Hand-over note after the visit to the city's citizen service department

The city's service centres are short of front-desk staff and will buy by open tender. Other councils may call off the same contract, so plan for 200 units a year.

They want a wheeled reception robot with a large touchscreen, a head with a face that turns and nods, and two arms that wave and point the way. It greets people, shows a sign-language interpreter and leads visitors to a room. It carries nothing. Most of the day it stands working on its charging lead, and it must not drive off while plugged in.

What they will ask for:
- Passes an 800 mm clear doorway and turns on the spot in a lift car 1,000 mm wide. No taller than 1.9 m, no heavier than 75 kg.
- A picture at least 600 mm tall, its lower edge no higher than 700 mm, for wheelchair users.
- Leads at 0.6 m/s or more. Climbs a 1:12 ramp, stands on it with the power off, and crosses 10 mm door sills.
- 24 V on board, at most 190 W while driving, 3 hours away from the socket. Glazed halls reach 45 °C.
- An arm rises from hanging to level within 2 s. A visitor must be able to push its tip up or down out of the way with 25 N, without damage.
- The head turns at least 40° to each side and nods at least 12° each way.
- Stops short of a stair edge at any speed it can drive.
- Emergency stop to ISO 13850, within an attendant's reach. Staff must be able to wheel the robot off an escape route when it is stopped or switched off.
- Battery and screen are changed on site with the robot standing.

We have sheet metal, welding, machining, plastics forming, a wood shop, painting and assembly in house, and suppliers for mouldings, castings, extrusions, rubber, springs, gears, electronics and harnesses.

# The design

**What the buildings ask**

I estimate 58 kg and calculate loads at 65 kg (638 N), as harness and fixings tend to grow. A 1:12 ramp then pulls with 638 × sin 4.76° = 53 N. The other hard cases are the foot of that ramp, a sill, a hand on an arm or the head, and a push high on the back.

**Standing tall on an uneven floor**

1. *Drive axle under the middle of a round base.* An axle 200 mm further back would need fewer castors. But the front of a 640 mm base would then sweep a 1,040 mm circle, too big for the lift. With the axle central, the torso's rear corners set the circle, at about 770 mm.

2. *Body on four castors, drive wheels on springs.* Sprung castors would let a tall screen rock. Six rigid wheels fail at the ramp's foot, where the castors bridge the hollow and leave the drive wheels about 9 mm in the air. So each drive wheel trails on an arm that lets it drop 10 mm and rise 14 mm. The spring gives 3.9 N/mm × (154 − 132) mm = 86 N. With the weight of arm and motor, each wheel presses with about 125 N, and about 90 N at the ramp's foot. The pivot is 96 mm above the floor and 100 mm ahead of the axle, so driving adds 0.96 of the thrust to the wheel load.

3. *Hub motors of 8.5 N m, 25.5 N m peak.* The ramp needs 53 N × 0.07 m / 2 = 1.9 N m each. I estimate 200 N for a 13 mm sill, or 7 N m each. The arms are 4 mm S355 channels. The chassis is a 4 mm S235 disc. Four posts carry an 8 mm aluminium deck above it.

**A tall picture through a narrow door**

4. *A 31.5-inch monitor on end, 393 × 698 mm.* Laid flat, a 600 mm high 16:9 picture would be 1,067 mm wide and miss the doorway. The lower edge is at 600 mm. The screen leans back 9.4°, towards standing eyes.

5. *A welded frame carries screen, drives and electronics; the skins carry little beyond themselves.* Four 25 × 25 × 1.2 mm S235 tubes follow the lean. A 250 N push at the rear stop button, 1,228 mm up, gives 250 × 954 / 4 = 60,000 N mm per post, or 69 MPa, even if the posts act singly.

**Arms and head that people will grab**

6. *One axis per arm.* Waving and pointing need no elbow. I estimate 1.4 N m to hold the arm level. A NEMA 17 stepper with a 20:1 gearbox is rated here at 4 N m, 6 peak. Its 0.25 N m brake holds 5 N m at the arm. A keyed coupling slips at 8 N m, above the motor's peak and below the gearbox's 10. The angle sensor sits on the arm's side of the coupling, so a slip loses no position.

7. *Head turn through a hollow sleeve.* A motor on the neck axis would block the cables. It stands 60 mm ahead instead and drives a 20:60 gear pair. The 19 mm bore passes a micro-HDMI plug. Four leads twist over 237 mm between two clips. Starting the head in a quarter of a second takes about 0.2 N m, against 2 rated.

8. *Nod by a worm gear motor,* which holds without a brake. The head's centre is 114 mm above the axis and, with the display in front, I estimate its mass 25 mm ahead: 2.1 kg × 9.81 × (0.114 × sin 15° + 0.025 × cos 15°) = 1.1 N m, against 2 rated and 3.5 peak. A worm can't be driven back, so a friction clutch slips at about 4.5 N m.

**Stopping, and moving a stopped robot**

9. *Brakes that close without power.* Two of 3 N m hold 2 × 3 / 0.07 = 86 N, against the ramp's 53 N. Two motor relays sit in series before the wheels, the first alone before arms and head, each coil on its own contacts of both stop buttons. A button on the back alone would be out of reach from the front, so a second one stands on the left side cover, 710 mm up and 52 mm behind the glass, with a 2 mm aluminium plate behind it to spread a blow. A hold-to-release button feeds the brake coils straight from the pack and keeps both relays open. With the pack empty or out, the brakes would stay shut, so a 0.35 Ah reserve battery then feeds the button: at 0.6 A it lasts 0.35 / 0.6 = 0.58 h. A pilot pin in the charging plug keeps the wheels braked.

10. *Edges seen early.* Two front sensors meet the floor about 515 mm ahead of the castors. The brakes need 65 × 0.7² / (2 × 86) = 0.19 m, and I estimate 0.24 m with delays. Two rear sensors serve backing at 0.2 m/s. A lidar and six ultrasonic pairs watch the front. They would miss people behind, so four more pairs look back from above the rear door, 310 mm up. No bumper yields 0.24 m, so the controller slows the robot to 0.1 m/s before anyone in its way is within 0.5 m. From there it stops in 12 mm on the level, 4 of braking and 8 of delay. Down a 1:12 ramp only 86 − 53 = 33 N slow it: from 0.1 m/s it needs 65 × 0.1² / (2 × 33) = 10 mm and 8 of delay, 18 mm in all, but from 0.7 m/s about 0.54 m with delays, more than the front sensors see. So the controller holds it to 0.2 m/s down the ramp, where it stops in 0.06 m, and to 0.1 m/s when it backs down.

11. *A 24 V, 30 Ah pack, low in the middle.* With 15% held back it gives 612 Wh. Two 64 m³/h fans at half flow carry 160 W away with about 8 K of rise.

**Skins for 200 a year**

12. *Large shells vacuum formed in ABS.* A mould for a 640 mm base isn't warranted at 200 a year. Forming asks for draft (3° on the skirt), round edges and trimmed openings. Head shells and collar need bosses, ribs or a close wall, so they are injection moulded in aluminium tools.

**Making**
- Chassis, deck, brackets, trays, hatch: laser cut, bent where needed, and holes near bends or in line finished afterwards.
- Frame: sawn tube, cut plate and turned studs, welded in a jig, powder coated.
- Housings, lanterns, sleeve, shafts, pins: turned, with related seats cut in one chucking where they can be.
- Yaw gears: hobbed, brass on anodised aluminium.
- Base, torso, side covers, arms, neck cover: vacuum formed, routed, painted.
- Flat ABS strips and plates: laser cut. Door and arm panels: then bent hot.
- Bought: motors, gearboxes, castors, bearings, monitor, face display, computer, pack, sensors, switches.

**Assembly and service**
1. Pin the wheel arms to the chassis; add castors, battery bay, power parts and lidar.
2. Fit posts, springs and deck, lower the base shell over them, then bolt on the frame.
3. Build shoulder and neck drives on their plate, shim it to the frame, and add the equipment tray and torso back.
4. Fit collar, neck and head, closing the lead clips on the way.
5. Hang the monitor in its keyholes; add torso front, side covers and arms. The front stop button comes on the left cover and is plugged in through the torso's flank.
6. Close the hatch, slide the battery in from the rear and fit its door.

**Check against the brief**
- Doorway: met as drawn, 686 mm over the arms; to be checked again with wider castors and a bumper. Lift: met with arms hanging, about 770 mm; to be checked again likewise. Height: met, 1,709 mm.
- Mass: 58 kg estimated, without ballast and bumper; to be weighed with them. At 75 kg the ramp pulls with 61 N, under the brakes' 86 N, but stopping distances must be worked out anew.
- Picture: met, 698 mm tall from 600 mm up.
- Speed: met on the level, 0.7 m/s; up the ramp 0.2 m/s, to save power, and down it 0.2 m/s, to stop in time. On ramps that misses 0.6 m/s: the buyer must be asked, and more would need stronger brakes and less standing load. Ramp: met on force; grip to be tested. Sill: to be tested.
- Supply: 24 V, met. 190 W: to be measured. Up the ramp, the standing robot's 160 W, 14 W for the wheel brakes and 53 N × 0.7 m/s make 211 W before losses, so the controller holds it to 0.2 m/s there, for 185 W before losses. If these exceed the 5 W left, the screen must dim. Run time: 612 / 190 = 3.2 h, to be tested.
- 45 °C: to be tested, above all charging. Common lithium-ion cells may be charged only up to 45 °C, and the pack gets warmer than the hall, so it needs cells rated higher.
- Arm: 90° at 60°/s takes 1.5 s plus ramps; to be tested. Giving way: (8 + 1.4) / 0.494 = 19 N at the tip, met at the coupling's nominal setting; its spread must stay under the gearbox's 10 N m, or 23 N.
- Head: met, ±45° and ±15°.
- Stair edge: to be tested. Braking unloads the drive wheels, so full brake force needs a friction of about 0.5.
- Charging lead: met by the pilot pin; the 12 A charger also covers the standing robot's 160 / 24 = 6.7 A. Stop buttons: within reach from behind, 1,228 mm up, and from the front, 710 mm up; ISO 13850 to be assessed.
- Wheeling away: met on the level, also with the pack empty or out, as the reserve battery opens the brakes for half an hour. Missed over a 10 mm sill: with about 194 N on the front castors it takes 194 × 20 / 15 = 260 N, and 67 N at the button's height starts to tip the robot. It needs larger castors and a low handle; their sizes and the push up a ramp are to be worked out.
- Battery and screen: met, standing. The screen first needs hatch, arms, shoulder discs, side covers and torso front off.
- 200 a year: the processes suit it; not costed.

Weak spots, all open:
- About 67 N forward on the rear stop button starts to lift the rear castors. Sideways at that height, about 50 N starts to lift those on one side; on the front stop button, 50 × 1,228 / 710 = 86 N does. The castors must stand wider, with ballast on the chassis, rear edge sensors that look as much further out, and more drop for the drive wheels, or these hang in the air at the ramp's foot; how much is to be worked out and proved in a tipping test, and it costs doorway clearance and mass.
- There is no bumper. A contact bumper round the base must open both motor relays and yield more than the 18 mm in which the creeping robot stops down a ramp. Its profile, and its way past the rear door and the wider castors, are to be worked out.
- A sideways push on an arm isn't relieved, and head turn has no clutch. What the arm's plate and shaft and the neck's gears withstand is to be worked out, and a relief added where a grab exceeds it.

The model that follows still lacks the wider stance with all that belongs to it, the bumper, the larger castors and the low handle, and I won't release the robot without them.

design.py (build123d, millimetres) builds the pieces and their assembly, and ends with product, the parts list, where each made piece names the folder of its shop programs. Its other words: bodies: what moves as one, the first standing still; joins: how the copies of a body hold; joints: a tree, each at 0 in the pose drawn; stops: copies that meet at the end of a range; couples: gears, screws, belts and cables; rolls: how it runs on the floor; springs: their two ends; cables: drawn only; order: each copy with the way it comes from, and how far; show: about six seconds of the product at work; along: threaded on before the wire is fixed; yearly: how many are made in a year; spec: the ratings, loads, sizes and flows of such a product; drives: what moves each axis; tools: tool points with their payload; unit: two parts of one bought reducer or screw. Part 1 of 5:

FILE: design.py
"""Reception robot: round wheeled base, leaning torso with a portrait touchscreen, two paddle arms, and a head that turns and nods."""

import math
from functools import cache

from build123d import *


# ---------------------------------------------------------------- sizes of the outside
WALL, TORSO_WALL, HEAD_WALL = 3, 3.5, 3.5  # formed base; formed torso front; moulded head
TRIM_GAP = 0.2  # beside the trimmed edge or the free side of a formed shell
THIN = 2.5  # torso back, side covers, arm shells, collar, neck cover, slot liner
BASE_R, SKIRT_Z, BASE_DRAFT, RIM_R = 320, 70, 3, 26
DECK_Z, DECK_SLOPE = 400, 14  # height over the base's middle; the deck rises to the back
DECK_HOLE = (414, 210, -66)  # width, depth, middle y of the opening for the frame
SLOT_Z, SLOT_H, SLOT_DEEP, SLOT_ANGLE = 226, 36, 22, 61
LINER_RIM, LINER_DRAFT = 12, 6
SLIT_Z, SLIT_H, SLIT_HALF = 234, 10, 215  # the scanner's slit, high in the slot
SONAR_ANGLES, SONAR_Z, SONAR_PITCH, SONAR_D = (-55, -34, -10, 10, 34, 55), 134, 22, 14
REAR_SONAR_ANGLES, REAR_SONAR_Z = (-146, -170, 170, 146), 310  # above the service door

# The torso has axes of its own: x across, s up along the screen from its lower edge, and depth behind the glass.
LEAN, SCREEN_Y, SCREEN_Z = 9.4, -161, 600
SCREEN_W, SCREEN_H, BEVEL, LIP = 393, 698, 12, 2
FRONT_D, LIP_D, SEAM_D = -9, -4.5, 228
BACK_D = 320
TORSO_HALF, SIDE_DRAFT, EDGE_R = 230, 1.1, 8
BACK_EDGE_R = 20
BELLY_S, BELLY_R, CHEST_S, CHEST_R, CHEST_TURN, CROWN_R, CROWN_TURN = -25, 800, 714, 80, 52, 355, 88
COVER_FOOT_S, COVER_FOOT_R, COVER_EDGE_R, COVER_SETBACK, COVER_DRAFT = -162, 17, 11, 1, 3
COVER_THICK = (23, 38)  # at its foot and at the top of the shoulder
COVER_FOOT_D, COVER_WAIST = 92, (230, 620, 500)  # its rear edge: depth at the foot; s, depth and radius of the hollow

SHOULDER_Y, SHOULDER_Z, DISC_R, DISC_X, ARM_X = 84, 1288, 75, 272, 282
ARM_TOP_R, ARM_TIP_R, ARM_SPAN, ARM_SIDE_R = 80, 36, 458, 3000
ARM_THICK, ARM_CROWN, ARM_ARCH_R, ARM_EDGE_R, ARM_DRAFT = 61, 185, 2100, 7, 3  # thickest at ARM_CROWN below the shoulder
PANEL_INSET, PANEL_EDGE, PANEL_T, PANEL_BEVEL = 17.5, 18, 2, 30  # from the arm's outline to the panel's seat and to its edge

NECK_Y, NECK_R, NECK_FOOT_Z, NECK_TOP_Z, PITCH_Z, NECK_GAP, HEAD_GAP = 145, 88, 1415, 1505, 1463, 3, 6.5
NECK_SCREW_Z, NECK_SCREW_ANGLES = 1434, (-55, 55, 180)
COLLAR_HALF, COLLAR_EDGE_R, COLLAR_DRAFT, COLLAR_GAP, WELL_Z = 133, 9, 3, 1, 1412.5
COLLAR_BROW, COLLAR_ARCS = (42, 1374), [(31, 35), (90, 82), (500, 99.5), (28, 0)]  # first centre (y, z); each radius, and the angle at which it hands over
NECKLINE_Y, NECKLINE_Z, NECKLINE_R, NECKLINE_SLOPE = 36, 1403, 6, 20  # the tip of the V, at its floor
WELL_DRAFT, WELL_KNEE_R, COLLAR_CORNER_R = 3, 20, THIN / 2  # the last: of each inside corner; its outside is one wall rounder
CAMERA_Z, CAMERA_D, MIC_X, MIC_D = 1392, 11, 26, 8

HEAD_Z, HEAD_HALF_W, HEAD_HALF_H, HEAD_HALF_D = 1577, 190, 132, 127
HEAD_ROUND, HEAD_FULL, HEAD_DRAFT = 2.35, 3.1, 2.5  # exponents of its outline and of its depth
FACE_W, FACE_H, FACE_FRONT, FACE_FLARE = 191, 144, 98, 42  # the display lies FACE_FRONT before the neck axis
BEZEL = (222, 172, 13)  # corner to corner, and how far its sides bow out
BEZEL_HIGH, BEZEL_DRAFT, BAND_H, BAND_Z, BAND_DEEP = 4, 15, 36, -1, 2.5

# ---------------------------------------------------------------- sizes of the inside, all
CHASSIS_R, CHASSIS_T = 314, 4
EDGE_BREAK = 0.3  # on the plates that a hand meets and that are too large to tumble
FLOOR = SKIRT_Z + CHASSIS_T  # top of the chassis plate
WHEEL_D, WHEEL_W, TRACK = 140, 56, 460
WELL = [(86, 156, 243), (80, 112, 180)]  # the openings for a wheel and for its axle: across, along, middle x
AXLE_D, AXLE_FLATS, AXLE_L = 16, 12, 22  # hub motor axle M16 x 1.5
CASTOR_R, CASTOR_ANGLES, CASTOR_HOLES = 275, (41, 147), 48  # the front and the rear pair's angle from straight ahead
SWING_T, SWING_X, SWING_TOP, SWING_WEB = 4, (130, 198), 124, (-150, 42)  # the y of its web's ends
PIVOT_Y, PIVOT_Z, PIVOT_D, SWING_RANGE = -100, 96, 10, (-6, 8)
BRACKET_T, BUSH_FLANGE, SWING_PLAY = 3, 1, 0.3
SPRING_WIRE, SPRING_D, SPRING_COILS, SPRING_FREE, CUP_FLANGE, CUP_HIGH = 3.5, 40, 8, 154, 3, 10
TAB_T, CLIP_TAB = 2, 2  # the small brackets for sensors and leads; the two leaves of a P-clip
CLIPS = {3: (3, 7, 6), 7: (4, 10, 10), 8: (4, 10, 10.5)}  # P-clips, by the bundle that they grip: screw, width, and from the screw to the bundle
HUB_LEAD_X, HUB_CLIP_Y, CLIP_POST, CLIP_POST_L = 156, 30, (120, 100), 40
BATTERY, BATTERY_Y, BATTERY_PLAY, BAY_T, BAY_FOOT, PAD_T = (160, 250, 85), 0, 1.5, 2, 18, 4
DECK_POSTS, UPPER_Z, UPPER_T = [(x, y) for x in (-215, 215) for y in (-128, 105)], 262, 8
DECK_RIB, DECK_RIB_Y = (340, 45, 5), (-232, 210)  # under the ledges before and behind the torso
LIDAR_Y, LIDAR_SCAN, LIDAR_HOLES = -228, 30, (44, 44)
CLIFF_DIP, CLIFF_HOLES, CLIFF_BRACKET, CLIFF_DOWN = 25, 20, (30, 30, 20), 13  # a bracket's width, foot and flange; the sensor's place down that flange
FRONT_CLIFF, REAR_CLIFF = (192, -182, 12), (230, 172, 165)  # x, y, and the angle from straight ahead at which the left one looks
BLOCK_ANGLES, BLOCK_R = (-135, -66, -9, 9, 66, 135), 302
BOARD, BOARD_HOLES, BOARD_LIFT = (140, 90, 1.6), (130, 80), 10
CHASSIS_BOARD_Y, RELAYS_XY, RESISTOR_XY, FUSE_XY, BRANCH_XY, BUS_XY = 60, [(-123, 150), (-160, 150)], (-191, 150), (-101, 255), (103, 255), (142, 150)
RESERVE_XY, RESERVE_HIGH = (105, -156), 60
CHASSIS_SOCKETS = {**{f"sonar {k + 1}": (18 * k - 45, -35) for k in range(6)},
                   **{f"rear sonar {k + 1}": (18 * k - 48, 12) for k in range(4)}, "front stop": (58, 16), "reserve": (61, -28),
                   **{f"cliff {k + 1}": (14 * k - 54, -12) for k in range(4)}, "charger": (4, -14), "release": (26, -14), "rails": (52, -12),
                   "supply": (-50, 35), "stop": (-25, 36), "relay 1": (-10, 35), "relay 2": (2, 35), "host": (17, 35), "right hub": (33, 35),
                   "left hub": (50, 35)}
MOTION_SOCKETS = {"right stepper": (-44, -36), "yaw stepper": (-16, -36), "left stepper": (12, -36), "pitch angle": (33, -36), "pitch": (47, -36),
                  "supply": (-50, 36), "host": (-4, 36), "right angle": (16, 36), "yaw home": (32, 36), "left angle": (48, 36)}
REAR_PORTS = [(212, 170, 22.2), (148, 170, 21.2)]  # angle, height and hole of main switch and charging socket
DOOR_Z, DOOR, DOOR_SCREWS, DOOR_STRIP = 165, (270, 188, 2), (244, 140), (18, 166, 4)  # service door in the skirt's back
DOORWAY, DOORWAY_DROP = (220, 200), 20  # it runs out of the skirt's edge, so that the battery slides through

TUBE, TUBE_WALL, TUBE_R, POST_X, POST_DEPTHS, POST_TOP = 25, 1.2, 2.4, 185, (65.5, 202.5), 1335
FOOT, FOOT_Y, FOOT_T = (406, 200), -67, 4
FOOT_BOLTS = [(x, y) for x in (-150, 150) for y in (-150, -80, 22)]  # the rear pair's tips clear the spring cups under the deck
MONITOR, VESA = (430, 736, 50), (300, 400)  # VESA 400 x 300, M6
RAIL, TRAY_RAIL, TRAY_BOLT_X, MONITOR_HANG, DRIVER_D = (380, 40, 3), (380, 30, 2), 110, 10, 14
STUD_D, STUD_HOLE = 10, 8
FLANK_STUDS, LOCK_STUD = [(s, POST_DEPTHS[0]) for s in (-110, 250, 580)], (620, POST_DEPTHS[1])
COVER_PLATE_T, COVER_PLATE_S, COVER_HANG, BUTTON_NECK, BUTTON_HEAD, PLUG_D = 4, (-140, 660), 11, (10, 4.4), (15, 2), 12
HATCH_S, HATCH, HATCH_HOLE = 350, (400, 520, 1.5), (330, 480)
BACK_STUDS = [(x, s) for s in (200, 500, -60, 690) for x in (-POST_X, POST_X)]  # the first four hold the hatch too
STOP_S, RELEASE_X, STOP_BAR, SPEAKERS, FANS = 690, 90, (400, 44, 15, 2), [(-95, 530), (95, 530)], [(-60, 400), (60, 400)]
FRONT_STOP, FRONT_STOP_PLATE = (120, 52), (100, 60)  # s and depth on the left side cover; the plate passes the window of the cover plate
SPEAKER_HOLES, SPEAKER_GAP, FAN_HOLES = 63, 6.8, 71.5
TRAY_WINDOW, TRAY_WINDOW_SIZE, STRIP, STRIP_S = (60, 392), (130, 44, 12), (640, 22, 2), 240
TRAY, TRAY_PC_S, TRAY_AMP, TRAY_BOARD, TRAY_CONVERTER = (310, 440, 2), 232, (-95, 390), (60, 475), (-95, 480)
TRAY_STABILISER, TRAY_FUSES, COMPUTER = (122, 272), (-122, 215), (180, 180, 46)
PC_PORTS = {"sound": (-76, 1), "face": (-50, 1), "camera": (-26, 1), "microphone": (-4, 1), "screen": (22, 1), "touch": (46, 1), "motion": (70, 1),
            "supply": (-70, -1), "lidar": (48, -1), "chassis": (70, -1)}  # x, and the upper or the lower face
TRAY_SADDLES, SADDLE = [(-118, 305), (126, 190)], (28, 42)  # where the harnesses are held; a saddle's width and height
BAY_SADDLE, DECK_SADDLES = (48, -80), [(x, 25) for x in (-108, 70, 106)]

PLATE_T, PLATE_TOP, PLATE_LOW, PLATE_X, PLATE_BOLT_Z = 4, 1350, 1215, 200, (1235, 1315)
SHAFT_D, SHOULDER_BEARING, SHOULDER_BARREL_END = 12, (12, 28, 8), 258  # 6001
SHOULDER_RANGE, YAW_RANGE, PITCH_RANGE, OVERRUN = (-20, 90), 45, 15, 3
ENCODER, ENCODER_HOLES, LANTERN_D = (42, 10), 36, 48
MOTOR_X, MOTOR_PILOT, MOTOR_HOLES_R, MOTOR_SHAFT, COUPLING_X = 138, 22, 16, (8, 25), (147, 183)
BUFFER_D, BUFFER_R, STOP_SLEEVE, SWITCH_HOLES, SWITCH_W, SWITCH_GAP = 16, 39, (6.4, 10, 12), 18, 10, 1.5
NECK_BEARING, NECK_BORE, NECK_BARREL_Z = (25, 37, 7), 19, 1306  # 6805
MODULE, PINION_TEETH, GEAR_TEETH, BACKLASH, GEAR_Z, GEAR_W, GEAR_HUB_Z, STOP_PIN_R = 1.5, 20, 60, 0.08, 1368, 10, 1355, 36
SPIDER_T, YOKE_T, YOKE_BEND, YOKE_W, YOKE_X, LEG_X, BRACKET_TOP, PITCH_STOP_R = 8, 4, 4, 44, (-50.5, 41), 52, 1575, 25
SENSOR_HOLES, SENSOR_LIFT, PITCH_PIN_L = [(-14, 11), (14, 11)], 16, 10
LEAD_BRACKET_W, HANGER_CLIP, YOKE_CLIP, HEAD_CLIP = 22, (36, -10, 1245), (-32, 24, 1482), (-11, -26, BRACKET_TOP)  # each clip's screw, from the neck axis


# ---------------------------------------------------------------- helpers
def sin(a):
    return math.sin(math.radians(a))


def cos(a):
    return math.cos(math.radians(a))


def tan(a):
    return math.tan(math.radians(a))


LOW = (Align.CENTER, Align.CENTER, Align.MIN)
HIGH = (Align.CENTER, Align.CENTER, Align.MAX)
TORSO = Plane((0, SCREEN_Y, SCREEN_Z), (1, 0, 0), (0, -cos(LEAN), sin(LEAN)))  # x, s, -depth
DECK = Plane((0, 0, DECK_Z), (1, 0, 0), (0, -sin(DECK_SLOPE), cos(DECK_SLOPE)))
SIDE = Plane((0, 0, 0), (0, 1, 0), (-1, 0, 0))  # in the torso's axes: s to the right, depth up


def belt(circles, inset=0.0):
    """The face inside a band laid anticlockwise round circles (x, y, r); a negative r is a hollow."""
    circles = [(Vector(x, y), r - inset) for x, y, r in circles]
    normals = []
    for (a, p), (b, q) in zip(circles, circles[1:] + circles[:1]):
        gap = b - a
        share = (p - q) / gap.length
        normals.append(math.atan2(gap.Y, gap.X) - math.acos(round(share) if abs(share) > 1 - 1e-9 else share))
    on = lambda circle, angle: circle[0] + Vector(math.cos(angle), math.sin(angle)) * circle[1]
    edges = []
    for k, circle in enumerate(circles):
        start, way = normals[k - 1], math.copysign(1, circle[1])
        turn = way * (way * (normals[k] - start) % math.tau)
        edges.append(Edge.make_three_point_arc(*(on(circle, start + turn * f) for f in (0, 0.5, 1))))
        here, there = on(circle, normals[k]), on(circles[(k + 1) % len(circles)], normals[k])
        if (there - here).length > 1e-4:
            edges.append(Edge.make_line(here, there))
    return Face(Wire(edges))


def drafted(circles, inset, low, high, draft):
    """A belt outline, true at z = 0, drawn from low to high with its walls leaning in."""
    return Solid.make_loft([Pos(0, 0, z) * belt(circles, inset + z * tan(draft)).outer_wire() for z in (low, high)], True)


def corners(width, height, r, x=0, y=0):
    return [(x + i * (width / 2 - r), y + j * (height / 2 - r), r) for i, j in ((1, -1), (1, 1), (-1, 1), (-1, -1))]


def grid(width, height, x=0, y=0):
    return [(x + i * width / 2, y + j * height / 2) for i in (-1, 1) for j in (-1, 1)]


def ring(r, count, first=0):
    return [(r * cos(first + 360 * k / count), r * sin(first + 360 * k / count)) for k in range(count)]


def at(point, z=(0, 0, 1), x=None):
    """The place whose z axis points along z."""
    x = x or ((0, 1, 0) if abs(Vector(z).normalized().X) > 0.9 else (1, 0, 0))
    z = Vector(z).normalized()
    return Plane(point, Vector(x) - z * Vector(x).dot(z), z).location


def drill(places, d, depth, mode=Mode.SUBTRACT):
    """Round holes down the -z of each place."""
    add([place * Solid.make_cylinder(d / 2, depth, Plane.XY.offset(-depth)) for place in places], mode=mode)


def insert_seat(d, depth):
    """The cored hole for a heat-set insert, up from z = 0."""
    return Solid.make_cone(d / 2 + 0.5, d / 2 + 0.5 - depth * tan(0.55), depth)


def half_space(plane, reach=3000):
    """All that lies on the +z side of a plane."""
    return Solid.make_box(2 * reach, 2 * reach, reach, Plane(plane.from_local_coords((-reach, -reach, 0)), plane.x_dir, plane.z_dir))


# ---------------------------------------------------------------- base shell
def base_r(z):
    return BASE_R - (z - SKIRT_Z) * tan(BASE_DRAFT)


def on_skirt(angle, z, inset=0.0):
    """On the skirt, angle from the front toward +x: z points out, y up."""
    r = base_r(z) - inset
    return at((r * sin(angle), -r * cos(angle), z), (sin(angle), -cos(angle), 0), (cos(angle), sin(angle), 0))


def on_wall(angle, z, inset=0.0):
    """As on_skirt, but square to the leaning wall."""
    return on_skirt(angle, z) * Rot(-BASE_DRAFT, 0, 0) * Pos(0, 0, -inset)


def skirt_cone(inset, low=0, high=600):
    return Solid.make_cone(base_r(low) - inset, base_r(high) - inset, high - low, Plane.XY.offset(low))


@cache
def base_form(inset):
    with BuildPart() as form:
        add(skirt_cone(inset))
        split(bisect_by=DECK.offset(-inset), keep=Keep.BOTTOM)
        fillet(form.faces().filter_by(GeomType.PLANE).sort_by(Axis.Z)[-1].edges(), RIM_R - inset)
    return form.part


@cache
def slot_form(half, floor, draft):
    """The slot round the skirt's front with its round ends: half high at the skin, narrowing to its floor."""
    out = 12
    wide, narrow = half + out * tan(draft), half - floor * tan(draft)
    place = lambda side: on_skirt(side * SLOT_ANGLE, SLOT_Z, floor)
    section = [(0, -narrow, 0), (0, -wide, floor + out), (0, wide, floor + out), (0, narrow, 0)]
    faces = [Face.revolve(place(-1) * Edge.make_line(a, b), 2 * SLOT_ANGLE, Axis.Z) for a, b in zip(section, section[1:] + section[:1])]
    end = [(0, 0, 0), *section[:1:-1], (0, 0, floor + out)]
    faces += [place(side) * Face.revolve(Edge.make_line(a, b), 180, Axis((0, 0, 0), (0, 0, -side))) for side in (-1, 1) for a, b in zip(end, end[1:])]
    return Solid(Shell(faces)).fix()


DOOR_GAP = 0.5  # the door is rolled round, and the skirt is a cone
DOOR_R = round(base_r(DOOR_Z) + DOOR_GAP, 1)
DOOR_AT = on_skirt(180, DOOR_Z, base_r(DOOR_Z) - DOOR_R) * Rot(-BASE_DRAFT, 0, 0)


def on_door(x, y, out=0.0):
    """On the door's inner face, in its own axes: x along its curve, y up."""
    return Pos(0, 0, -DOOR_R) * Rot(0, math.degrees(x / DOOR_R), 0) * Pos(0, y, DOOR_R + out)


SONAR_SPOTS = [(a, SONAR_Z) for a in SONAR_ANGLES] + [(a, REAR_SONAR_Z) for a in REAR_SONAR_ANGLES]
SONAR_PORTS = [on_skirt(a, z + k * SONAR_PITCH / 2, -1) for a, z in SONAR_SPOTS for k in (-1, 1)]
DOOR_PORTS = [DOOR_AT * on_door(x, y, 1) for x, y in grid(*DOOR_SCREWS)]


def make_base_shell():
    with BuildPart() as shell:
        add(base_form(0))
        add(base_form(WALL), mode=Mode.SUBTRACT)
        split(bisect_by=Plane.XY.offset(SKIRT_Z))
        add(slot_form(SLOT_H / 2, 10, 0), mode=Mode.SUBTRACT)
        with BuildSketch(Plane.XY.offset(DECK_Z - 80)):
            with Locations((0, DECK_HOLE[2])):
                RectangleRounded(*DECK_HOLE[:2], 12)
        extrude(amount=120, mode=Mode.SUBTRACT)
        drill(SONAR_PORTS, SONAR_D + 0.2, 8)
        for angle, z, d in REAR_PORTS:
            drill([on_wall(angle, z, -1)], d, 8)
        with BuildSketch(Plane(on_skirt(180, DOOR_Z, -5))):
            with Locations((0, -DOORWAY_DROP)):
                RectangleRounded(*DOORWAY, 12)
        extrude(amount=-40, mode=Mode.SUBTRACT)
        drill(DOOR_PORTS, 4.5, 8)
    return shell.part


def make_base_door():
    width, height, t = DOOR
    with BuildPart() as door:
        with BuildSketch(Plane(on_door(-width / 2, 0) * Plane.YZ.location)):
            Rectangle(height, t, align=(Align.CENTER, Align.MIN))
        revolve(axis=Axis((0, 0, -DOOR_R), (0, 1, 0)), revolution_arc=math.degrees(width / DOOR_R))
        fillet([e for e in door.edges() if e.length < t + 0.1], 12)
        drill([on_door(x, y, t + 1) for x, y in grid(*DOOR_SCREWS)], 5, t + 2)
    return door.part


def make_door_strip():
    with BuildPart() as strip:
        with BuildSketch():
            RectangleRounded(*DOOR_STRIP[:2], 4)
        extrude(amount=DOOR_STRIP[2])
        drill([Pos(0, k * DOOR_SCREWS[1] / 2, DOOR_STRIP[2]) for k in (-1, 1)], 5, DOOR_STRIP[2])  # for M4 inserts
    return strip.part


def make_deck_rib():
    length, deep, t = DECK_RIB
    with BuildPart() as rib:
        with BuildSketch() as outline:
            Polygon((-length / 2, 0), (-length / 2, -20), (60 - length / 2, -deep), (length / 2 - 60, -deep), (length / 2, -20), (length / 2, 0), align=None)
            fillet([v for v in outline.vertices() if v.Y < 0], 10)
        extrude(amount=t)
    return rib.part


def liner_form(inset):
    """What lies behind the liner's front face (inset 0) or its back face."""
    with BuildPart() as form:
        add(skirt_cone(WALL + TRIM_GAP + inset, SLOT_Z - 60, SLOT_Z + 60))
        add(slot_form(SLOT_H / 2 + inset, SLOT_DEEP + inset, LINER_DRAFT), mode=Mode.SUBTRACT)
        for depth, r in ((WALL, 3.5 - inset), (SLOT_DEEP, 2 + inset)):  # its mouth and its floor
            lies_there = lambda p: abs(p.Z - SLOT_Z) < 30 and abs(base_r(SLOT_Z) - depth - inset - math.hypot(p.X, p.Y)) < 2
            fillet([e for e in form.edges() if e.geom_type != GeomType.LINE and lies_there(e @ 0.5)], r)
    return form.part


LINER_BACK = -base_r(SLOT_Z) * cos(SLOT_ANGLE) + 24


def make_slot_liner():
    with BuildPart() as liner:
        with Locations((0, LINER_BACK, SLOT_Z)):
            Box(2 * BASE_R, BASE_R, SLOT_H + 2 * LINER_RIM, align=(Align.CENTER, Align.MAX, Align.CENTER))
        add(liner_form(0), mode=Mode.INTERSECT)
        add(liner_form(THIN), mode=Mode.SUBTRACT)
        with BuildSketch(Plane.XZ):
            with Locations((0, SLIT_Z)):
                SlotOverall(2 * SLIT_HALF, SLIT_H)
        extrude(amount=BASE_R, mode=Mode.SUBTRACT)
    return liner.part


# ---------------------------------------------------------------- torso shells, in the torso's axes
CHEST = (CHEST_S, FRONT_D + CHEST_R, CHEST_R)
CROWN = (CHEST_S - (CROWN_R - CHEST_R) * sin(CHEST_TURN), CHEST[1] + (CROWN_R - CHEST_R) * cos(CHEST_TURN), CROWN_R)
NAPE_R = (BACK_D - CROWN[1] + CROWN_R * cos(CROWN_TURN)) / (1 + cos(CROWN_TURN))
NAPE = (CROWN[0] + (CROWN_R - NAPE_R) * sin(CROWN_TURN), BACK_D - NAPE_R, NAPE_R)
BELLY = (BELLY_S, FRONT_D + BELLY_R, BELLY_R)
DECK_IN_TORSO = Plane(TORSO.location.inverse() * DECK.location)
FOOT_GAP, FOOT_STRIP = 3, (6, 4.5)  # the torso stands clear of the formed deck, and a white foam strip closes the gap


def on_belly(s, r):
    """A circle that touches the belly from inside, its middle at s."""
    return (s, BELLY[1] - math.sqrt((BELLY_R - r) ** 2 - (s - BELLY_S) ** 2), r)


def deck_s(depth, over=0.0):
    """Where a line along s at that depth crosses the deck."""
    n, o = DECK_IN_TORSO.z_dir, DECK_IN_TORSO.origin
    return o.Y + (over + (depth + o.Z) * n.Z) / n.Y


def side_x(depth):
    return TORSO_HALF + (depth - FRONT_D) * tan(SIDE_DRAFT)


def slab(face, half_front, half_back, front, back):
    """A side view (s, depth) drawn across the torso between two leaning flanks."""
    with BuildPart() as part:
        extrude(SIDE * face, amount=300, both=True)
        with BuildSketch(Plane.XZ):
            Polygon((-half_front, -front), (-half_back, -back), (half_back, -back), (half_front, -front), align=None)
        extrude(amount=1000, both=True, mode=Mode.INTERSECT)
    return part.part


def flank_edges(part, depth):
    """The edges of both flanks, but for those at that depth."""
    flanks = [f for f in part.faces() if f.geom_type == GeomType.PLANE and abs(f.normal_at().X) > 0.9]
    return [e for f in flanks for e in f.edges() if abs(e.center().Z + depth) > 1]


@cache
def front_form(inset):
    beyond = SEAM_D + 15
    side = belt([on_belly(-330, 30), BELLY, CHEST, CROWN, (CROWN[0] + (CROWN_R - 20) * sin(CROWN_TURN) + 60 * cos(CROWN_TURN), SEAM_D + 60, 20),
                 (-330, SEAM_D + 60, 30)], inset)
    shift = inset * math.tan(math.atan2(LIP_D - FRONT_D, BEVEL) / 2)
    with BuildPart() as form:
        add(slab(side, side_x(-20) - inset, side_x(beyond) - inset, -20, beyond))
        fillet(flank_edges(form.part, beyond), EDGE_R - inset)
        for depth, wider in ((LIP_D, 0), (2 * FRONT_D - LIP_D, 2 * BEVEL)):  # the screen's bevelled recess
            with BuildSketch(Plane.XY.offset(-depth - inset)):
                with Locations((0, SCREEN_H / 2)):
                    RectangleRounded(SCREEN_W + 2 * (LIP + wider + shift), SCREEN_H + 2 * (LIP + wider + shift), 5 + wider * 0.7 + shift)
        loft(ruled=True, mode=Mode.SUBTRACT)
    return form.part


FRONT_FOOT_S = -240
# The torso front comes off under the collar, with head and neck in place: its foot swings out, then it is drawn down and forward.
NECK_NOTCH, NOTCH_W, NOTCH_SLANT = (140, 57), 56, 33  # the neck's notch: its width, and the depth at which it begins; the shoulders' notches
CAMERA_HOLE = (13, 47)  # where the collar's cables pass the shoulder plate
SHOULDER_S, SHOULDER_D = (lambda p: (p.Y, -p.Z))(TORSO.to_local_coords(Vector(0, SHOULDER_Y, SHOULDER_Z)))


def on_flank(side, s, depth, out=0.0):
    """On the front shell's flank: z points out."""
    normal = Vector(side * cos(SIDE_DRAFT), 0, sin(SIDE_DRAFT))
    return at(Vector(side * side_x(depth), s, -depth) + normal * out, normal)


def make_torso_front():
    with BuildPart() as shell:
        add(front_form(0))
        add(front_form(TORSO_WALL), mode=Mode.SUBTRACT)
        split(bisect_by=Plane.XY.offset(-SEAM_D))
        split(bisect_by=Plane.ZX.offset(FRONT_FOOT_S))
        split(bisect_by=DECK_IN_TORSO.offset(FOOT_GAP))
        with BuildSketch(Plane.XY.offset(-20)):
            with Locations((0, SCREEN_H / 2)):
                RectangleRounded(SCREEN_W, SCREEN_H, 4)
        extrude(amount=40, mode=Mode.SUBTRACT)
        with BuildSketch(SIDE):  # notches that pass the shoulder housings
            with Locations((SHOULDER_S + 100 * sin(NOTCH_SLANT), SHOULDER_D + 100 * cos(NOTCH_SLANT))):
                SlotCenterToCenter(200, NOTCH_W, rotation=90 - NOTCH_SLANT)
        extrude(amount=300, both=True, mode=Mode.SUBTRACT)
        with BuildSketch(Plane.XZ.offset(-CHEST_S - 60)):
            with Locations((0, -NECK_NOTCH[1])):
                RectangleRounded(NECK_NOTCH[0], SEAM_D, 12, align=(Align.CENTER, Align.MAX))
        extrude(amount=-100, mode=Mode.SUBTRACT)
        with BuildSketch(SIDE):  # the front stop button's contacts reach in here, also while the cover is lifted off its buttons
            with Locations((FRONT_STOP[0] + COVER_HANG / 2, FRONT_STOP[1])):
                RectangleRounded(44, 50, 8)
        extrude(amount=-300, mode=Mode.SUBTRACT)
        drill([on_flank(side, s, d, 1) for side in (-1, 1) for s, d in (*FLANK_STUDS, LOCK_STUD)], 6.5, 6)
    return shell.part


@cache
def back_form(inset):
    before = SEAM_D - 15
    top, foot_r = CROWN[0] + CROWN_R * sin(CROWN_TURN), BACK_EDGE_R + 4
    nape_r = (BACK_D - SEAM_D) / (1 - cos(CROWN_TURN))
    nape = (top - nape_r * sin(CROWN_TURN), BACK_D - nape_r, nape_r)
    lead = (top - foot_r * sin(CROWN_TURN) + 80 * cos(CROWN_TURN), SEAM_D - 80 * sin(CROWN_TURN) - foot_r * cos(CROWN_TURN), foot_r)
    feet = [(deck_s(d, FOOT_GAP + foot_r), d, foot_r) for d in (BACK_D - foot_r, SEAM_D - 80)]
    half = lambda d: side_x(SEAM_D) - (d - SEAM_D) * tan(3) - inset
    with BuildPart() as form:
        add(slab(belt([lead, nape, *feet], inset), half(before), half(BACK_D + 10), before, BACK_D + 10))
        fillet(flank_edges(form.part, before), BACK_EDGE_R - inset)
    return form.part


def on_back(x, s, out=0.0):
    """On the torso's back, in its axes: z points out."""
    return at((x, s, -BACK_D - out), (0, 0, -1), (-1, 0, 0))


def make_torso_back():
    with BuildPart() as shell:
        add(back_form(0))
        add(back_form(THIN), mode=Mode.SUBTRACT)
        split(bisect_by=Plane.XY.offset(-SEAM_D - 2 * TRIM_GAP), keep=Keep.BOTTOM)
        with BuildSketch(Plane.XY.offset(-BACK_D)):
            with Locations((0, HATCH_S)):
                RectangleRounded(*HATCH_HOLE, 12)
        extrude(amount=10, both=True, mode=Mode.SUBTRACT)
        drill([on_back(x, s, 1) for x, s in BACK_STUDS], 6.6, 6)
        drill([on_back(x, STOP_S, 1) for x in (0, RELEASE_X)], 22.3, 6)
    return shell.part


# The side covers lie in x = s, y = depth, with z out from the torso's flank.
COVER_OUTLINE = [on_belly(COVER_FOOT_S + COVER_FOOT_R, COVER_FOOT_R), BELLY, CHEST, CROWN, NAPE, (*COVER_WAIST[:2], -COVER_WAIST[2]),
                 (COVER_FOOT_S + COVER_FOOT_R + 12, COVER_FOOT_D - COVER_FOOT_R, COVER_FOOT_R)]


COVER_RISE = (COVER_THICK[1] - COVER_THICK[0]) / (NAPE[0] + NAPE_R - COVER_FOOT_S)


def on_cover(s, depth):
    return at((s, depth, COVER_THICK[0] + (s - COVER_FOOT_S) * COVER_RISE), (-COVER_RISE, 0, 1))


@cache
def cover_form(inset):
    with BuildPart() as form:
        add(drafted(COVER_OUTLINE, COVER_SETBACK + inset, -12, 50, COVER_DRAFT))
        split(bisect_by=Plane((COVER_FOOT_S, 0, COVER_THICK[0] - inset), z_dir=(-COVER_RISE, 0, 1)), keep=Keep.BOTTOM)
        fillet(form.faces().filter_by(GeomType.PLANE).sort_by(Axis.Z)[-1].edges(), COVER_EDGE_R - inset)
    return form.part


COVER_HOLE_D = 46


def make_side_cover_right():
    with BuildPart() as cover:
        add(cover_form(0))
        add(cover_form(THIN), mode=Mode.SUBTRACT)
        split(bisect_by=Plane.XY.offset(TRIM_GAP))
        drill([Pos(SHOULDER_S, SHOULDER_D, 45)], COVER_HOLE_D, 20)
        drill([on_cover(*LOCK_STUD) * Pos(0, 0, 1)], PLUG_D, 5)  # behind the arm, for the screw that locks the cover
    return cover.part


def make_side_cover_left():
    with BuildPart() as cover:
        add(make_side_cover_right().mirror(Plane.XZ))
        drill([on_cover(FRONT_STOP[0], -FRONT_STOP[1]) * Pos(0, 0, 1)], 22.3, 5)  # for the front stop button
    return cover.part


def cover_place(side):
    """The left cover (side 1, on +x) is the mirrored one."""
    return TORSO.location * on_flank(side, 0, 0)


# ---------------------------------------------------------------- arms: x runs down the arm from the shoulder, z outward
def arm_outline(span=ARM_SPAN):
    a, b = ARM_SIDE_R - ARM_TOP_R, ARM_SIDE_R - ARM_TIP_R
    x = (a * a - b * b + span**2) / (2 * span)
    y = math.sqrt(a * a - x * x)
    return [(0, 0, ARM_TOP_R), (x, y, ARM_SIDE_R), (span, 0, ARM_TIP_R), (x, -y, ARM_SIDE_R)]


def arm_arch(inset):
    """All that lies under the arm's arched outer face."""
    r = ARM_ARCH_R - inset
    with BuildPart() as arch:
        with BuildSketch(Plane.XZ):
            with BuildLine():
                arc = CenterArc((ARM_CROWN, ARM_THICK - ARM_ARCH_R), r, 80, 20)
                Polyline(arc @ 1, ((arc @ 1).X, -30), ((arc @ 0).X, -30), arc @ 0)
            make_face()
        extrude(amount=100, both=True)
    return arch.part


def panel_seat(inset):
    """The bevelled recess that follows the arch, with room for the panel's tape."""

    def patch(depth):
        margin = PANEL_INSET - (PANEL_T + TRIM_GAP - depth) / tan(PANEL_BEVEL) - inset * tan(PANEL_BEVEL / 2)
        return (drafted(arm_outline(), margin, 0, 70, 0) & arm_arch(depth + inset)).faces().sort_by(Axis.Z)[-1]

    floor, mouth = patch(PANEL_T + TRIM_GAP), patch(-0.5)
    bevel = [Face.make_surface_from_curves(edge, mouth.edges().sort_by_distance(edge @ 0.5)[0]) for edge in floor.edges()]
    return Solid(Shell([floor, mouth, *bevel])).fix()


@cache
def arm_form(inset):
    with BuildPart() as form:
        add(drafted(arm_outline(), inset, -12, 70, ARM_DRAFT))
        add(arm_arch(inset), mode=Mode.INTERSECT)
        fillet(form.faces().sort_by(Axis.Z)[-1].edges(), ARM_EDGE_R - inset)
        add(panel_seat(inset), mode=Mode.SUBTRACT)
    return form.part


ARM_ACCESS_D = 102


def make_arm_shell():
    with BuildPart() as shell:
        add(arm_form(0))
        add(arm_form(THIN), mode=Mode.SUBTRACT)
        split(bisect_by=Plane.XY)
        drill([Pos(0, 0, ARM_THICK)], ARM_ACCESS_D, 30)
    return shell.part


def make_arm_panel():
    with BuildPart() as panel:
        extrude(belt(arm_outline(), PANEL_EDGE), amount=ARM_THICK + 5, dir=(0, 0, 1))
        add(arm_arch(0), mode=Mode.INTERSECT)
        add(arm_arch(PANEL_T), mode=Mode.SUBTRACT)
    return panel.part


def arm_place(side):
    return at((side * ARM_X, SHOULDER_Y, SHOULDER_Z), (side, 0, 0), (0, 0, -1))


# ---------------------------------------------------------------- collar, neck and head
@cache
def torso_top():
    """The torso's side view drawn right across, in the robot's axes."""
    face = belt([(500, FRONT_D + 20, 20), CHEST, CROWN, NAPE, (500, BACK_D - 20, 20)], -COLLAR_GAP)
    return TORSO.location * Solid.extrude(SIDE * Pos(0, 0, -400) * face, (-800, 0, 0))


def collar_well(inset):
    """The well in which the neck turns: it runs out forward in the V of the neckline, where its floor drops."""
    outline = [(0, NECKLINE_Y + NECKLINE_R, NECKLINE_R), (0, NECK_Y, NECK_R + NECK_GAP)]
    knee_y, reach = NECKLINE_Y + (WELL_Z - NECKLINE_Z) / tan(NECKLINE_SLOPE), 200
    knee = (knee_y + WELL_KNEE_R * tan(NECKLINE_SLOPE / 2), WELL_Z - WELL_KNEE_R, WELL_KNEE_R)
    ground = belt([(knee[0] + reach, *knee[1:]), knee, (knee[0] - reach * cos(NECKLINE_SLOPE), knee[1] - reach * sin(NECKLINE_SLOPE), WELL_KNEE_R)], inset)
    with BuildPart() as well:
        add(Pos(0, 0, WELL_Z) * drafted(outline, -inset, -20, 40, -WELL_DRAFT))
        extrude(Plane.YZ * ground, amount=reach, both=True, mode=Mode.SUBTRACT)
        floors = [f for f in well.faces() if f.normal_at().Z < -0.9]
        fillet([e for f in floors for e in f.edges() if abs(e.center().X) > 1 or e.geom_type != GeomType.LINE], COLLAR_CORNER_R + inset)
    return well.part


@cache
def collar_form(inset):
    foot, head = 1330, 1450
    half = lambda z: COLLAR_HALF - inset + (1410 - z) * tan(COLLAR_DRAFT)
    arcs = [(*COLLAR_BROW, COLLAR_ARCS[0][0])]
    for (r, angle), (following, _) in zip(COLLAR_ARCS, COLLAR_ARCS[1:]):
        arcs.append((arcs[-1][0] + (following - r) * cos(angle), arcs[-1][1] - (following - r) * sin(angle), following))
    arcs = [(arcs[0][0] - 4, 1300, arcs[0][2]), *arcs, (arcs[-1][0] + 5, 1300, arcs[-1][2])]
    with BuildPart() as form:
        extrude(Plane.YZ * belt(arcs[::-1], inset), amount=200, both=True)
        with BuildSketch(Plane.XZ):
            Polygon((-half(foot), foot), (half(foot), foot), (half(head), head), (-half(head), head), align=None)
        extrude(amount=400, both=True, mode=Mode.INTERSECT)
        flanks = [f for f in form.faces().filter_by(GeomType.PLANE) if abs(f.normal_at().X) > 0.9]
        fillet([e for f in flanks for e in f.edges() if e.center().Z > foot + 1], COLLAR_EDGE_R - inset)
        add(collar_well(inset), mode=Mode.SUBTRACT)
        fillet(form.edges(Select.NEW), COLLAR_CORNER_R + THIN - inset)  # the well's rim
    return form.part


COLLAR_POSTS = [(x, NECK_Y + y) for x, y in ((-58, -24), (58, -24), (-52, 32), (52, 32))]
COLLAR_BORE, CAMERA_RIB_Y = 70, 30
EYELETS = [(0, CAMERA_D), (MIC_X, MIC_D)]


def collar_room():
    """The hollow under the collar, less the rib that carries camera and microphone."""
    with BuildPart() as room:
        add(collar_form(THIN))
        with BuildSketch(Plane.XY.offset(1382.5)):
            with Locations((MIC_X / 2 - 1, CAMERA_RIB_Y)):
                RectangleRounded(MIC_X + 22, 1.3, 0.5)
        extrude(amount=28, taper=-0.7, mode=Mode.SUBTRACT)
        fillet(room.edges(Select.NEW), THIN / 4)  # the rib's root
    return room.part


def collar_openings():
    floor = Pos(0, 0, WELL_Z - THIN - 1)
    return [floor * Pos(0, NECK_Y) * Solid.make_cylinder(COLLAR_BORE / 2, THIN + 2),
            *(floor * Pos(x, y) * Solid.make_cylinder(2.25, THIN + 2) for x, y in COLLAR_POSTS)]


def make_collar():
    with BuildPart() as collar:
        add(collar_form(0))
        add(collar_room(), mode=Mode.SUBTRACT)
        add([torso_top(), *collar_openings()], mode=Mode.SUBTRACT)
        for x, d in EYELETS:
            drill([at((x, 5, CAMERA_Z), (0, -1, 0))], d, CAMERA_RIB_Y)
    return collar.part


NECK_DRAFT = 1.2
NECK_OPENING = (122, 72)


def neck_r(z):
    return NECK_R - 0.5 + (PITCH_Z - z) * tan(NECK_DRAFT)


def neck_form(inset):
    """A drum that ends in a ball about the pitch axis, on which the head nods."""
    r, foot = NECK_R - 0.5 - inset, NECK_FOOT_Z - 12
    with BuildPart() as form:
        with BuildSketch(Plane.XZ):
            with BuildLine():
                arc = CenterArc((0, PITCH_Z), r, NECK_DRAFT, math.degrees(math.asin((NECK_TOP_Z - inset - PITCH_Z) / r)) - NECK_DRAFT)
                Polyline(arc @ 1, (0, NECK_TOP_Z - inset), (0, foot), ((arc @ 0).X + ((arc @ 0).Y - foot) * tan(NECK_DRAFT), foot), arc @ 0)
            make_face()
        revolve(axis=Axis.Z)
        fillet(form.edges().sort_by(Axis.Z)[-1], 6 - inset)
    return form.part


def on_neck(angle, out=0.0):
    r = neck_r(NECK_SCREW_Z) + out
    return at((r * sin(angle), -r * cos(angle), NECK_SCREW_Z), (sin(angle), -cos(angle), 0), (0, 0, 1))


def make_neck_cover():
    with BuildPart() as cover:
        add(neck_form(0))
        add(neck_form(THIN), mode=Mode.SUBTRACT)
        split(bisect_by=Plane.XY.offset(NECK_FOOT_Z))
        with BuildSketch(Plane.XY.offset(NECK_TOP_Z - 10)):
            RectangleRounded(*NECK_OPENING, 8)
        extrude(amount=20, mode=Mode.SUBTRACT)
        drill([on_neck(a, 1) for a in NECK_SCREW_ANGLES], 3.4, 6)
    return cover.part


# Both head shells stand on their seam: x across, y up, z away from the seam.
def oval(half_w, half_h, z):
    """The head's outline, fuller than an ellipse."""
    reach = lambda a: (abs(cos(a)) ** HEAD_ROUND + abs(sin(a)) ** HEAD_ROUND) ** (-1 / HEAD_ROUND)
    points = [Vector(half_w * reach(a) * cos(a), half_h * reach(a) * sin(a), z) for a in range(90, 450, 15)]
    return Wire([Edge.make_spline(points, periodic=True, parameters=list(range(len(points) + 1)))])


@cache
def head_form(inset):
    """Half of the head, running a little past its seam."""

    def row(a):
        reach = (cos(a) ** HEAD_FULL + abs(sin(a)) ** HEAD_FULL) ** (-1 / HEAD_FULL)
        z = (HEAD_HALF_D - inset) * sin(a) * reach
        return oval(*((half - inset - z * tan(HEAD_DRAFT)) * cos(a) * reach for half in (HEAD_HALF_W, HEAD_HALF_H)), z)

    return Solid.make_loft([row(a) for a in range(-5 if inset else -4, 78, 5)])


def cushion(grow):
    """The bezel's outline: a rectangle with bowed sides."""
    w, h, bow = BEZEL[0] / 2 + grow, BEZEL[1] / 2 + grow, BEZEL[2]
    with BuildSketch() as outline:
        with BuildLine():
            for a, middle, b in (((w, -h), (w + bow, 0), (w, h)), ((w, h), (0, h + bow), (-w, h)), ((-w, h), (-w - bow, 0), (-w, -h)),
                                 ((-w, -h), (0, -h - bow), (w, -h))):
                ThreePointArc(a, middle, b)
        make_face()
        fillet(outline.vertices(), 9 + grow / 2)
    return outline.face()


def head_band(inset):
    """What the sunk band round the head's sides takes from its outside (inset 0) or from its hollow."""
    with BuildPart() as band:
        for z in (-4, HEAD_HALF_D + 5):
            with BuildSketch(Plane.XY.offset(z)):
                with Locations((0, BAND_Z)):
                    Rectangle(2 * HEAD_HALF_W + 20, BAND_H + 2 * (inset + (z - 70) * tan(1)))
        loft(ruled=True)
        add(head_form(inset + BAND_DEEP), mode=Mode.SUBTRACT)
    return band.part


def head_bezel(inset):
    """The raised frame round the face."""
    with BuildPart() as bezel:
        add(Solid.make_loft([Pos(0, 0, z) * cushion((FACE_FRONT - z) * tan(BEZEL_DRAFT) - inset).outer_wire() for z in (70, HEAD_HALF_D + 5)], True))
        add(head_form(inset - BEZEL_HIGH), mode=Mode.INTERSECT)
    return bezel.part


def face_funnel(inset):
    """The bevelled recess in front of the face display."""
    shift = inset * tan(45 - FACE_FLARE / 2)
    with BuildPart() as funnel:
        for z in (0, 40):
            with BuildSketch(Plane.XY.offset(FACE_FRONT + 1.5 - inset + z)):
                RectangleRounded(FACE_W + 1 + 2 * (shift + z * tan(FACE_FLARE)), FACE_H + 1 + 2 * (shift + z * tan(FACE_FLARE)), 3 + shift + z / 8)
        loft(ruled=True)
    return funnel.part


HEAD_BOSSES = grid(262, 90)
HEAD_PLATE_Z, HEAD_PLATE_T, HEAD_POST = 86, 3, 160
HEAD_BALL = Solid.make_sphere(NECK_R + HEAD_GAP, Plane((0, PITCH_Z - HEAD_Z, 0), (0, 0, -1), (0, 1, 0)))
HEAD_SEAT_Z = HEAD_POST + HEAD_PLATE_T - HEAD_PLATE_Z


HEAD_GUIDES = [(-85, 1), (85, 1), (-120, -1), (120, -1)]  # ribs across the seam: x, and top or bottom


@cache
def head_skin(front):
    with BuildPart() as skin:
        add(head_form(0))
        add(head_band(0), mode=Mode.SUBTRACT)
        if front:
            add(head_bezel(0))
            add(face_funnel(0), mode=Mode.SUBTRACT)
        else:  # wells for the screws
            add([Solid.make_cone(5, 6, 45, Plane((x, y, HEAD_SEAT_Z + THIN), (x, y, 0))) for x, y in HEAD_BOSSES], mode=Mode.SUBTRACT)
    return skin.part


def head_guides():
    """Ribs of the front shell, whose noses lead the back shell on."""
    ribs = []
    for x, way in HEAD_GUIDES:
        rim = (HEAD_HALF_H - HEAD_WALL) * (1 - ((abs(x) + 1) / (HEAD_HALF_W - HEAD_WALL)) ** HEAD_ROUND) ** (1 / HEAD_ROUND)
        outline = [(rim - 0.7, 0.5), (rim - 1.4, -5), (rim - 4.5, -5), (rim - 5.5, 50), (rim - 3, 50), (rim + 1.6, 22), (rim + 1.6, 0.5)]
        wires = [Wire.make_polygon([(x + side * (0.7 + (z + 5) * tan(0.6)), way * y, z) for y, z in outline]) for side in (-1, 1)]
        ribs.append(Solid.make_loft(wires, True))
    return ribs


@cache
def head_room(front):
    with BuildPart() as room:
        add(head_form(HEAD_WALL))
        add(head_band(HEAD_WALL), mode=Mode.SUBTRACT)
        if front:
            add(head_bezel(HEAD_WALL))
            add(face_funnel(HEAD_WALL), mode=Mode.SUBTRACT)
            for x, y in HEAD_BOSSES:  # bosses for M4 inserts
                add(Pos(x, y, HEAD_PLATE_Z) * (Solid.make_cone(4.4, 4.7, 28) - insert_seat(4, 15.5)), mode=Mode.SUBTRACT)
            add(head_guides(), mode=Mode.SUBTRACT)
            with BuildSketch(Plane.XY.offset(FACE_FRONT - 6)):
                RectangleRounded(FACE_W, FACE_H, 2.6)
            extrude(amount=7.5)
        else:
            add([Solid.make_cone(5 + THIN, 6 + THIN, 45, Plane((x, y, HEAD_SEAT_Z), (x, y, 0))) for x, y in HEAD_BOSSES], mode=Mode.SUBTRACT)
            drill([Pos(x, y, HEAD_SEAT_Z + THIN) for x, y in HEAD_BOSSES], 4.5, THIN + 1, Mode.ADD)
    return room.part


def make_head_front():
    with BuildPart() as shell:
        add(head_skin(True))
        split(bisect_by=Plane.XY)
        add([head_room(True), HEAD_BALL], mode=Mode.SUBTRACT)
        add([rib & half_space(Plane((0, 0, 0.3), (1, 0, 0), (0, 0, -1))) for rib in head_guides()])
    return shell.part


def make_head_back():
    with BuildPart() as shell:
        add(head_skin(False))
        split(bisect_by=Plane.XY)
        add([head_room(False), HEAD_BALL], mode=Mode.SUBTRACT)
    return shell.part


HEAD_FRONT = Pos(0, NECK_Y, HEAD_Z) * Rot(90, 0, 0)
HEAD_BACK = HEAD_FRONT * Rot(0, 180, 0)


# ---------------------------------------------------------------- helpers for the inside
PITCH = {3: 0.5, 4: 0.7, 5: 0.8, 6: 1, 8: 1.25}
CLEAR = {3: 3.4, 4: 4.5, 5: 5.5, 6: 6.6, 8: 9}
CLINCH = {3: (4.2, 6.3, 1.5), 4: (5.4, 7.9, 2), 5: (6.4, 8.7, 2), 6: (8.7, 11, 4)}  # self-clinching nuts: hole, body, height
UP, DOWN, AHEAD, BEHIND = (0, 0, 1), (0, 0, -1), (0, -1, 0), (0, 1, 0)

SIDES = (-1, 1)  # the robot's right, then its left


def bent(points, t, r):
    """The section of a bent sheet: points run along one face, the sheet lies to their left, r is the inside radius."""
    points = [Vector(p) for p in points]
    ways = [(b - a).normalized() for a, b in zip(points, points[1:])]
    left = [Vector(-w.Y, w.X) for w in ways]
    other = [p + (a + b) * (t / (1 + a.dot(b))) for p, a, b in zip(points, left[:1] + left, left + left[-1:])]
    face = Face(Wire.make_polygon(points + other[::-1]))
    for k, (a, b) in enumerate(zip(ways, ways[1:]), 1):
        for corner, radius in zip((points[k], other[k]), (r + t, r) if a.cross(b).Z > 0 else (r, r + t)):
            face = face.fillet_2d(radius, [face.vertices().sort_by_distance(corner)[0]])
    return face


def cut_edges(plate):
    """The edges of a flat plate's outline and openings, on both faces, but for those of its screw holes."""
    return [e for face in plate.faces().filter_by(Plane.XY) for e in face.edges() if not (e.is_closed and e.radius < 5)]


def chamfered(profile, c=0.5):
    """A turned piece's half section (r, z), anticlockwise, with its outer corners broken; a third number gives a corner its own chamfer."""
    out = []
    for k, point in enumerate(profile):
        before, p, after = (Vector(q[:2]) for q in (profile[k - 1], point, profile[(k + 1) % len(profile)]))
        a, b, size = (p - before).normalized(), (after - p).normalized(), point[2] if len(point) > 2 else c
        broken = p.X > 0 and size and a.cross(b).Z > 0.99
        out += [(round(q.X, 4), round(q.Y, 4)) for q in ((p - a * size, p + b * size) if broken else (p,))]
    return out


def turned(profile):
    return Solid.revolve(Face(Wire.make_polygon([(r, 0, z) for r, z in profile])), 360, Axis.Z)


def tube(inner, outer, low, high):
    return turned([(inner / 2, low), (outer / 2, low), (outer / 2, high), (inner / 2, high)])


def tap(places, d, depth):
    """Blind threads down the -z of each place, with the tap drill's run-out."""
    core, end = (d - PITCH[d]) / 2, depth + 3 * PITCH[d]
    hole = turned([(0, -end - core * tan(31)), (core, -end), (core, -depth), (d / 2, -depth), (d / 2, 0), (0, 0)])
    add([place * hole for place in places], mode=Mode.SUBTRACT)


def spots(points, z=0.0):
    return [Pos(x, y, z) for x, y in points]


def gear_outline(teeth):
    """Involute teeth of 20 degrees, the first on +x."""
    pitch = MODULE * teeth / 2
    base, root, tip = pitch * cos(20), pitch - 1.25 * MODULE, pitch + MODULE
    involute = lambda r: math.sqrt(max(r * r / base**2 - 1, 0)) - math.acos(min(base / r, 1))
    half = lambda r: (math.pi * MODULE / 2 - BACKLASH) / (2 * pitch) + involute(pitch) - involute(r)
    point = lambda r, a: Vector(r * math.cos(a), r * math.sin(a))
    radii, edges = [root + (tip - root) * k / 5 for k in range(6)], []
    for k in range(teeth):
        a, step = math.tau * k / teeth, math.tau / teeth
        rise, fall = [point(r, a - half(r)) for r in radii], [point(r, a + half(r)) for r in radii[::-1]]
        edges += [Edge.make_spline(rise), Edge.make_three_point_arc(rise[-1], point(tip, a), fall[0]), Edge.make_spline(fall),
                  Edge.make_three_point_arc(fall[-1], point(root, a + step / 2), point(root, a + step - half(root)))]
    return Face(Wire(edges))


# ---------------------------------------------------------------- chassis
def round_base(r, angle, z):
    """Upright at radius r, angle from the front toward +x; x points out."""
    return Pos(r * sin(angle), -r * cos(angle), z) * Rot(0, 0, angle - 90)


CASTORS = [round_base(CASTOR_R, a, SKIRT_Z) for a in (-CASTOR_ANGLES[0], CASTOR_ANGLES[0], -CASTOR_ANGLES[1], CASTOR_ANGLES[1])]
CASTOR_BOLTS = [(castor * Pos(x, y)).position for castor in CASTORS for x, y in grid(CASTOR_HOLES, CASTOR_HOLES)]
CASTOR_NUTS = [Pos(p.X, p.Y, FLOOR) for p in CASTOR_BOLTS]
SWING_MID = sum(SWING_X) / 2
CHEEK_X = (SWING_X[0] + SWING_T / 2, SWING_X[1] - SWING_T / 2)
BRACKET_HOLES = [(-15, -14), (15, -14), (0, 14)]
BRACKET_BOLTS = [(side * SWING_MID + x, PIVOT_Y + y) for side in SIDES for x, y in BRACKET_HOLES]
BAY_HALF, BAY_ROOF = BATTERY[0] / 2 + BATTERY_PLAY, FLOOR + BATTERY[2] + BATTERY_PLAY
BAY_BOLTS = grid(2 * (BAY_HALF + BAY_T + BAY_FOOT - 7), 190, 0, BATTERY_Y)
LIDAR_FOOT_Y = -186
LIDAR_BOLTS = [(x, LIDAR_FOOT_Y + 17) for x in (-25, 25)]
# The front cliff sensors hang under the upper deck and look through the ends of the scanner's slit. They meet the floor at x +-302, 516 ahead of the
# castors, and the brakes stop the robot from 0.7 m/s in 240, delays included. The rear ones meet it at x +-264, 45 to 90 behind the castors; the robot
# backs at 0.2 m/s and then stops in 31. Down a 1:12 ramp it keeps to 0.2 m/s ahead and 0.1 m/s back, and stops in 55 and 18.
# All four spots lie outside the tyres, so an edge is seen before a wheel reaches it, at any angle.
CLIFFS = [Pos(side * x, y, z) * Rot(0, 0, side * angle) for (x, y, angle), z in ((FRONT_CLIFF, UPPER_Z - TAB_T), (REAR_CLIFF, FLOOR)) for side in SIDES]
CLIFF_FEET = [(k * 8, CLIFF_BRACKET[1] - 8) for k in SIDES]
CLIFF_FACE = at((0, CLIFF_DOWN * sin(CLIFF_DIP), TAB_T - CLIFF_DOWN * cos(CLIFF_DIP)), (0, -cos(CLIFF_DIP), -sin(CLIFF_DIP)))  # on a bracket; z is the beam
CLIFF_EARS = [CLIFF_FACE * Pos(k * CLIFF_HOLES / 2, 0) for k in SIDES]
CLIFF_BOLTS = [tuple((cliff * Pos(*foot)).position)[:2] for cliff in CLIFFS for foot in CLIFF_FEET]  # four in the upper deck, then four in the chassis
CLIP_POSTS, SPRINGS = [(side * CLIP_POST[0], CLIP_POST[1]) for side in SIDES], [(side * SWING_MID, 0) for side in SIDES]
BOARD_POSTS = grid(*BOARD_HOLES, 0, CHASSIS_BOARD_Y)
POWER_PLACES, POWER_HOLES = (*RELAYS_XY, FUSE_XY, BUS_XY, BRANCH_XY, RESISTOR_XY, RESERVE_XY), 52
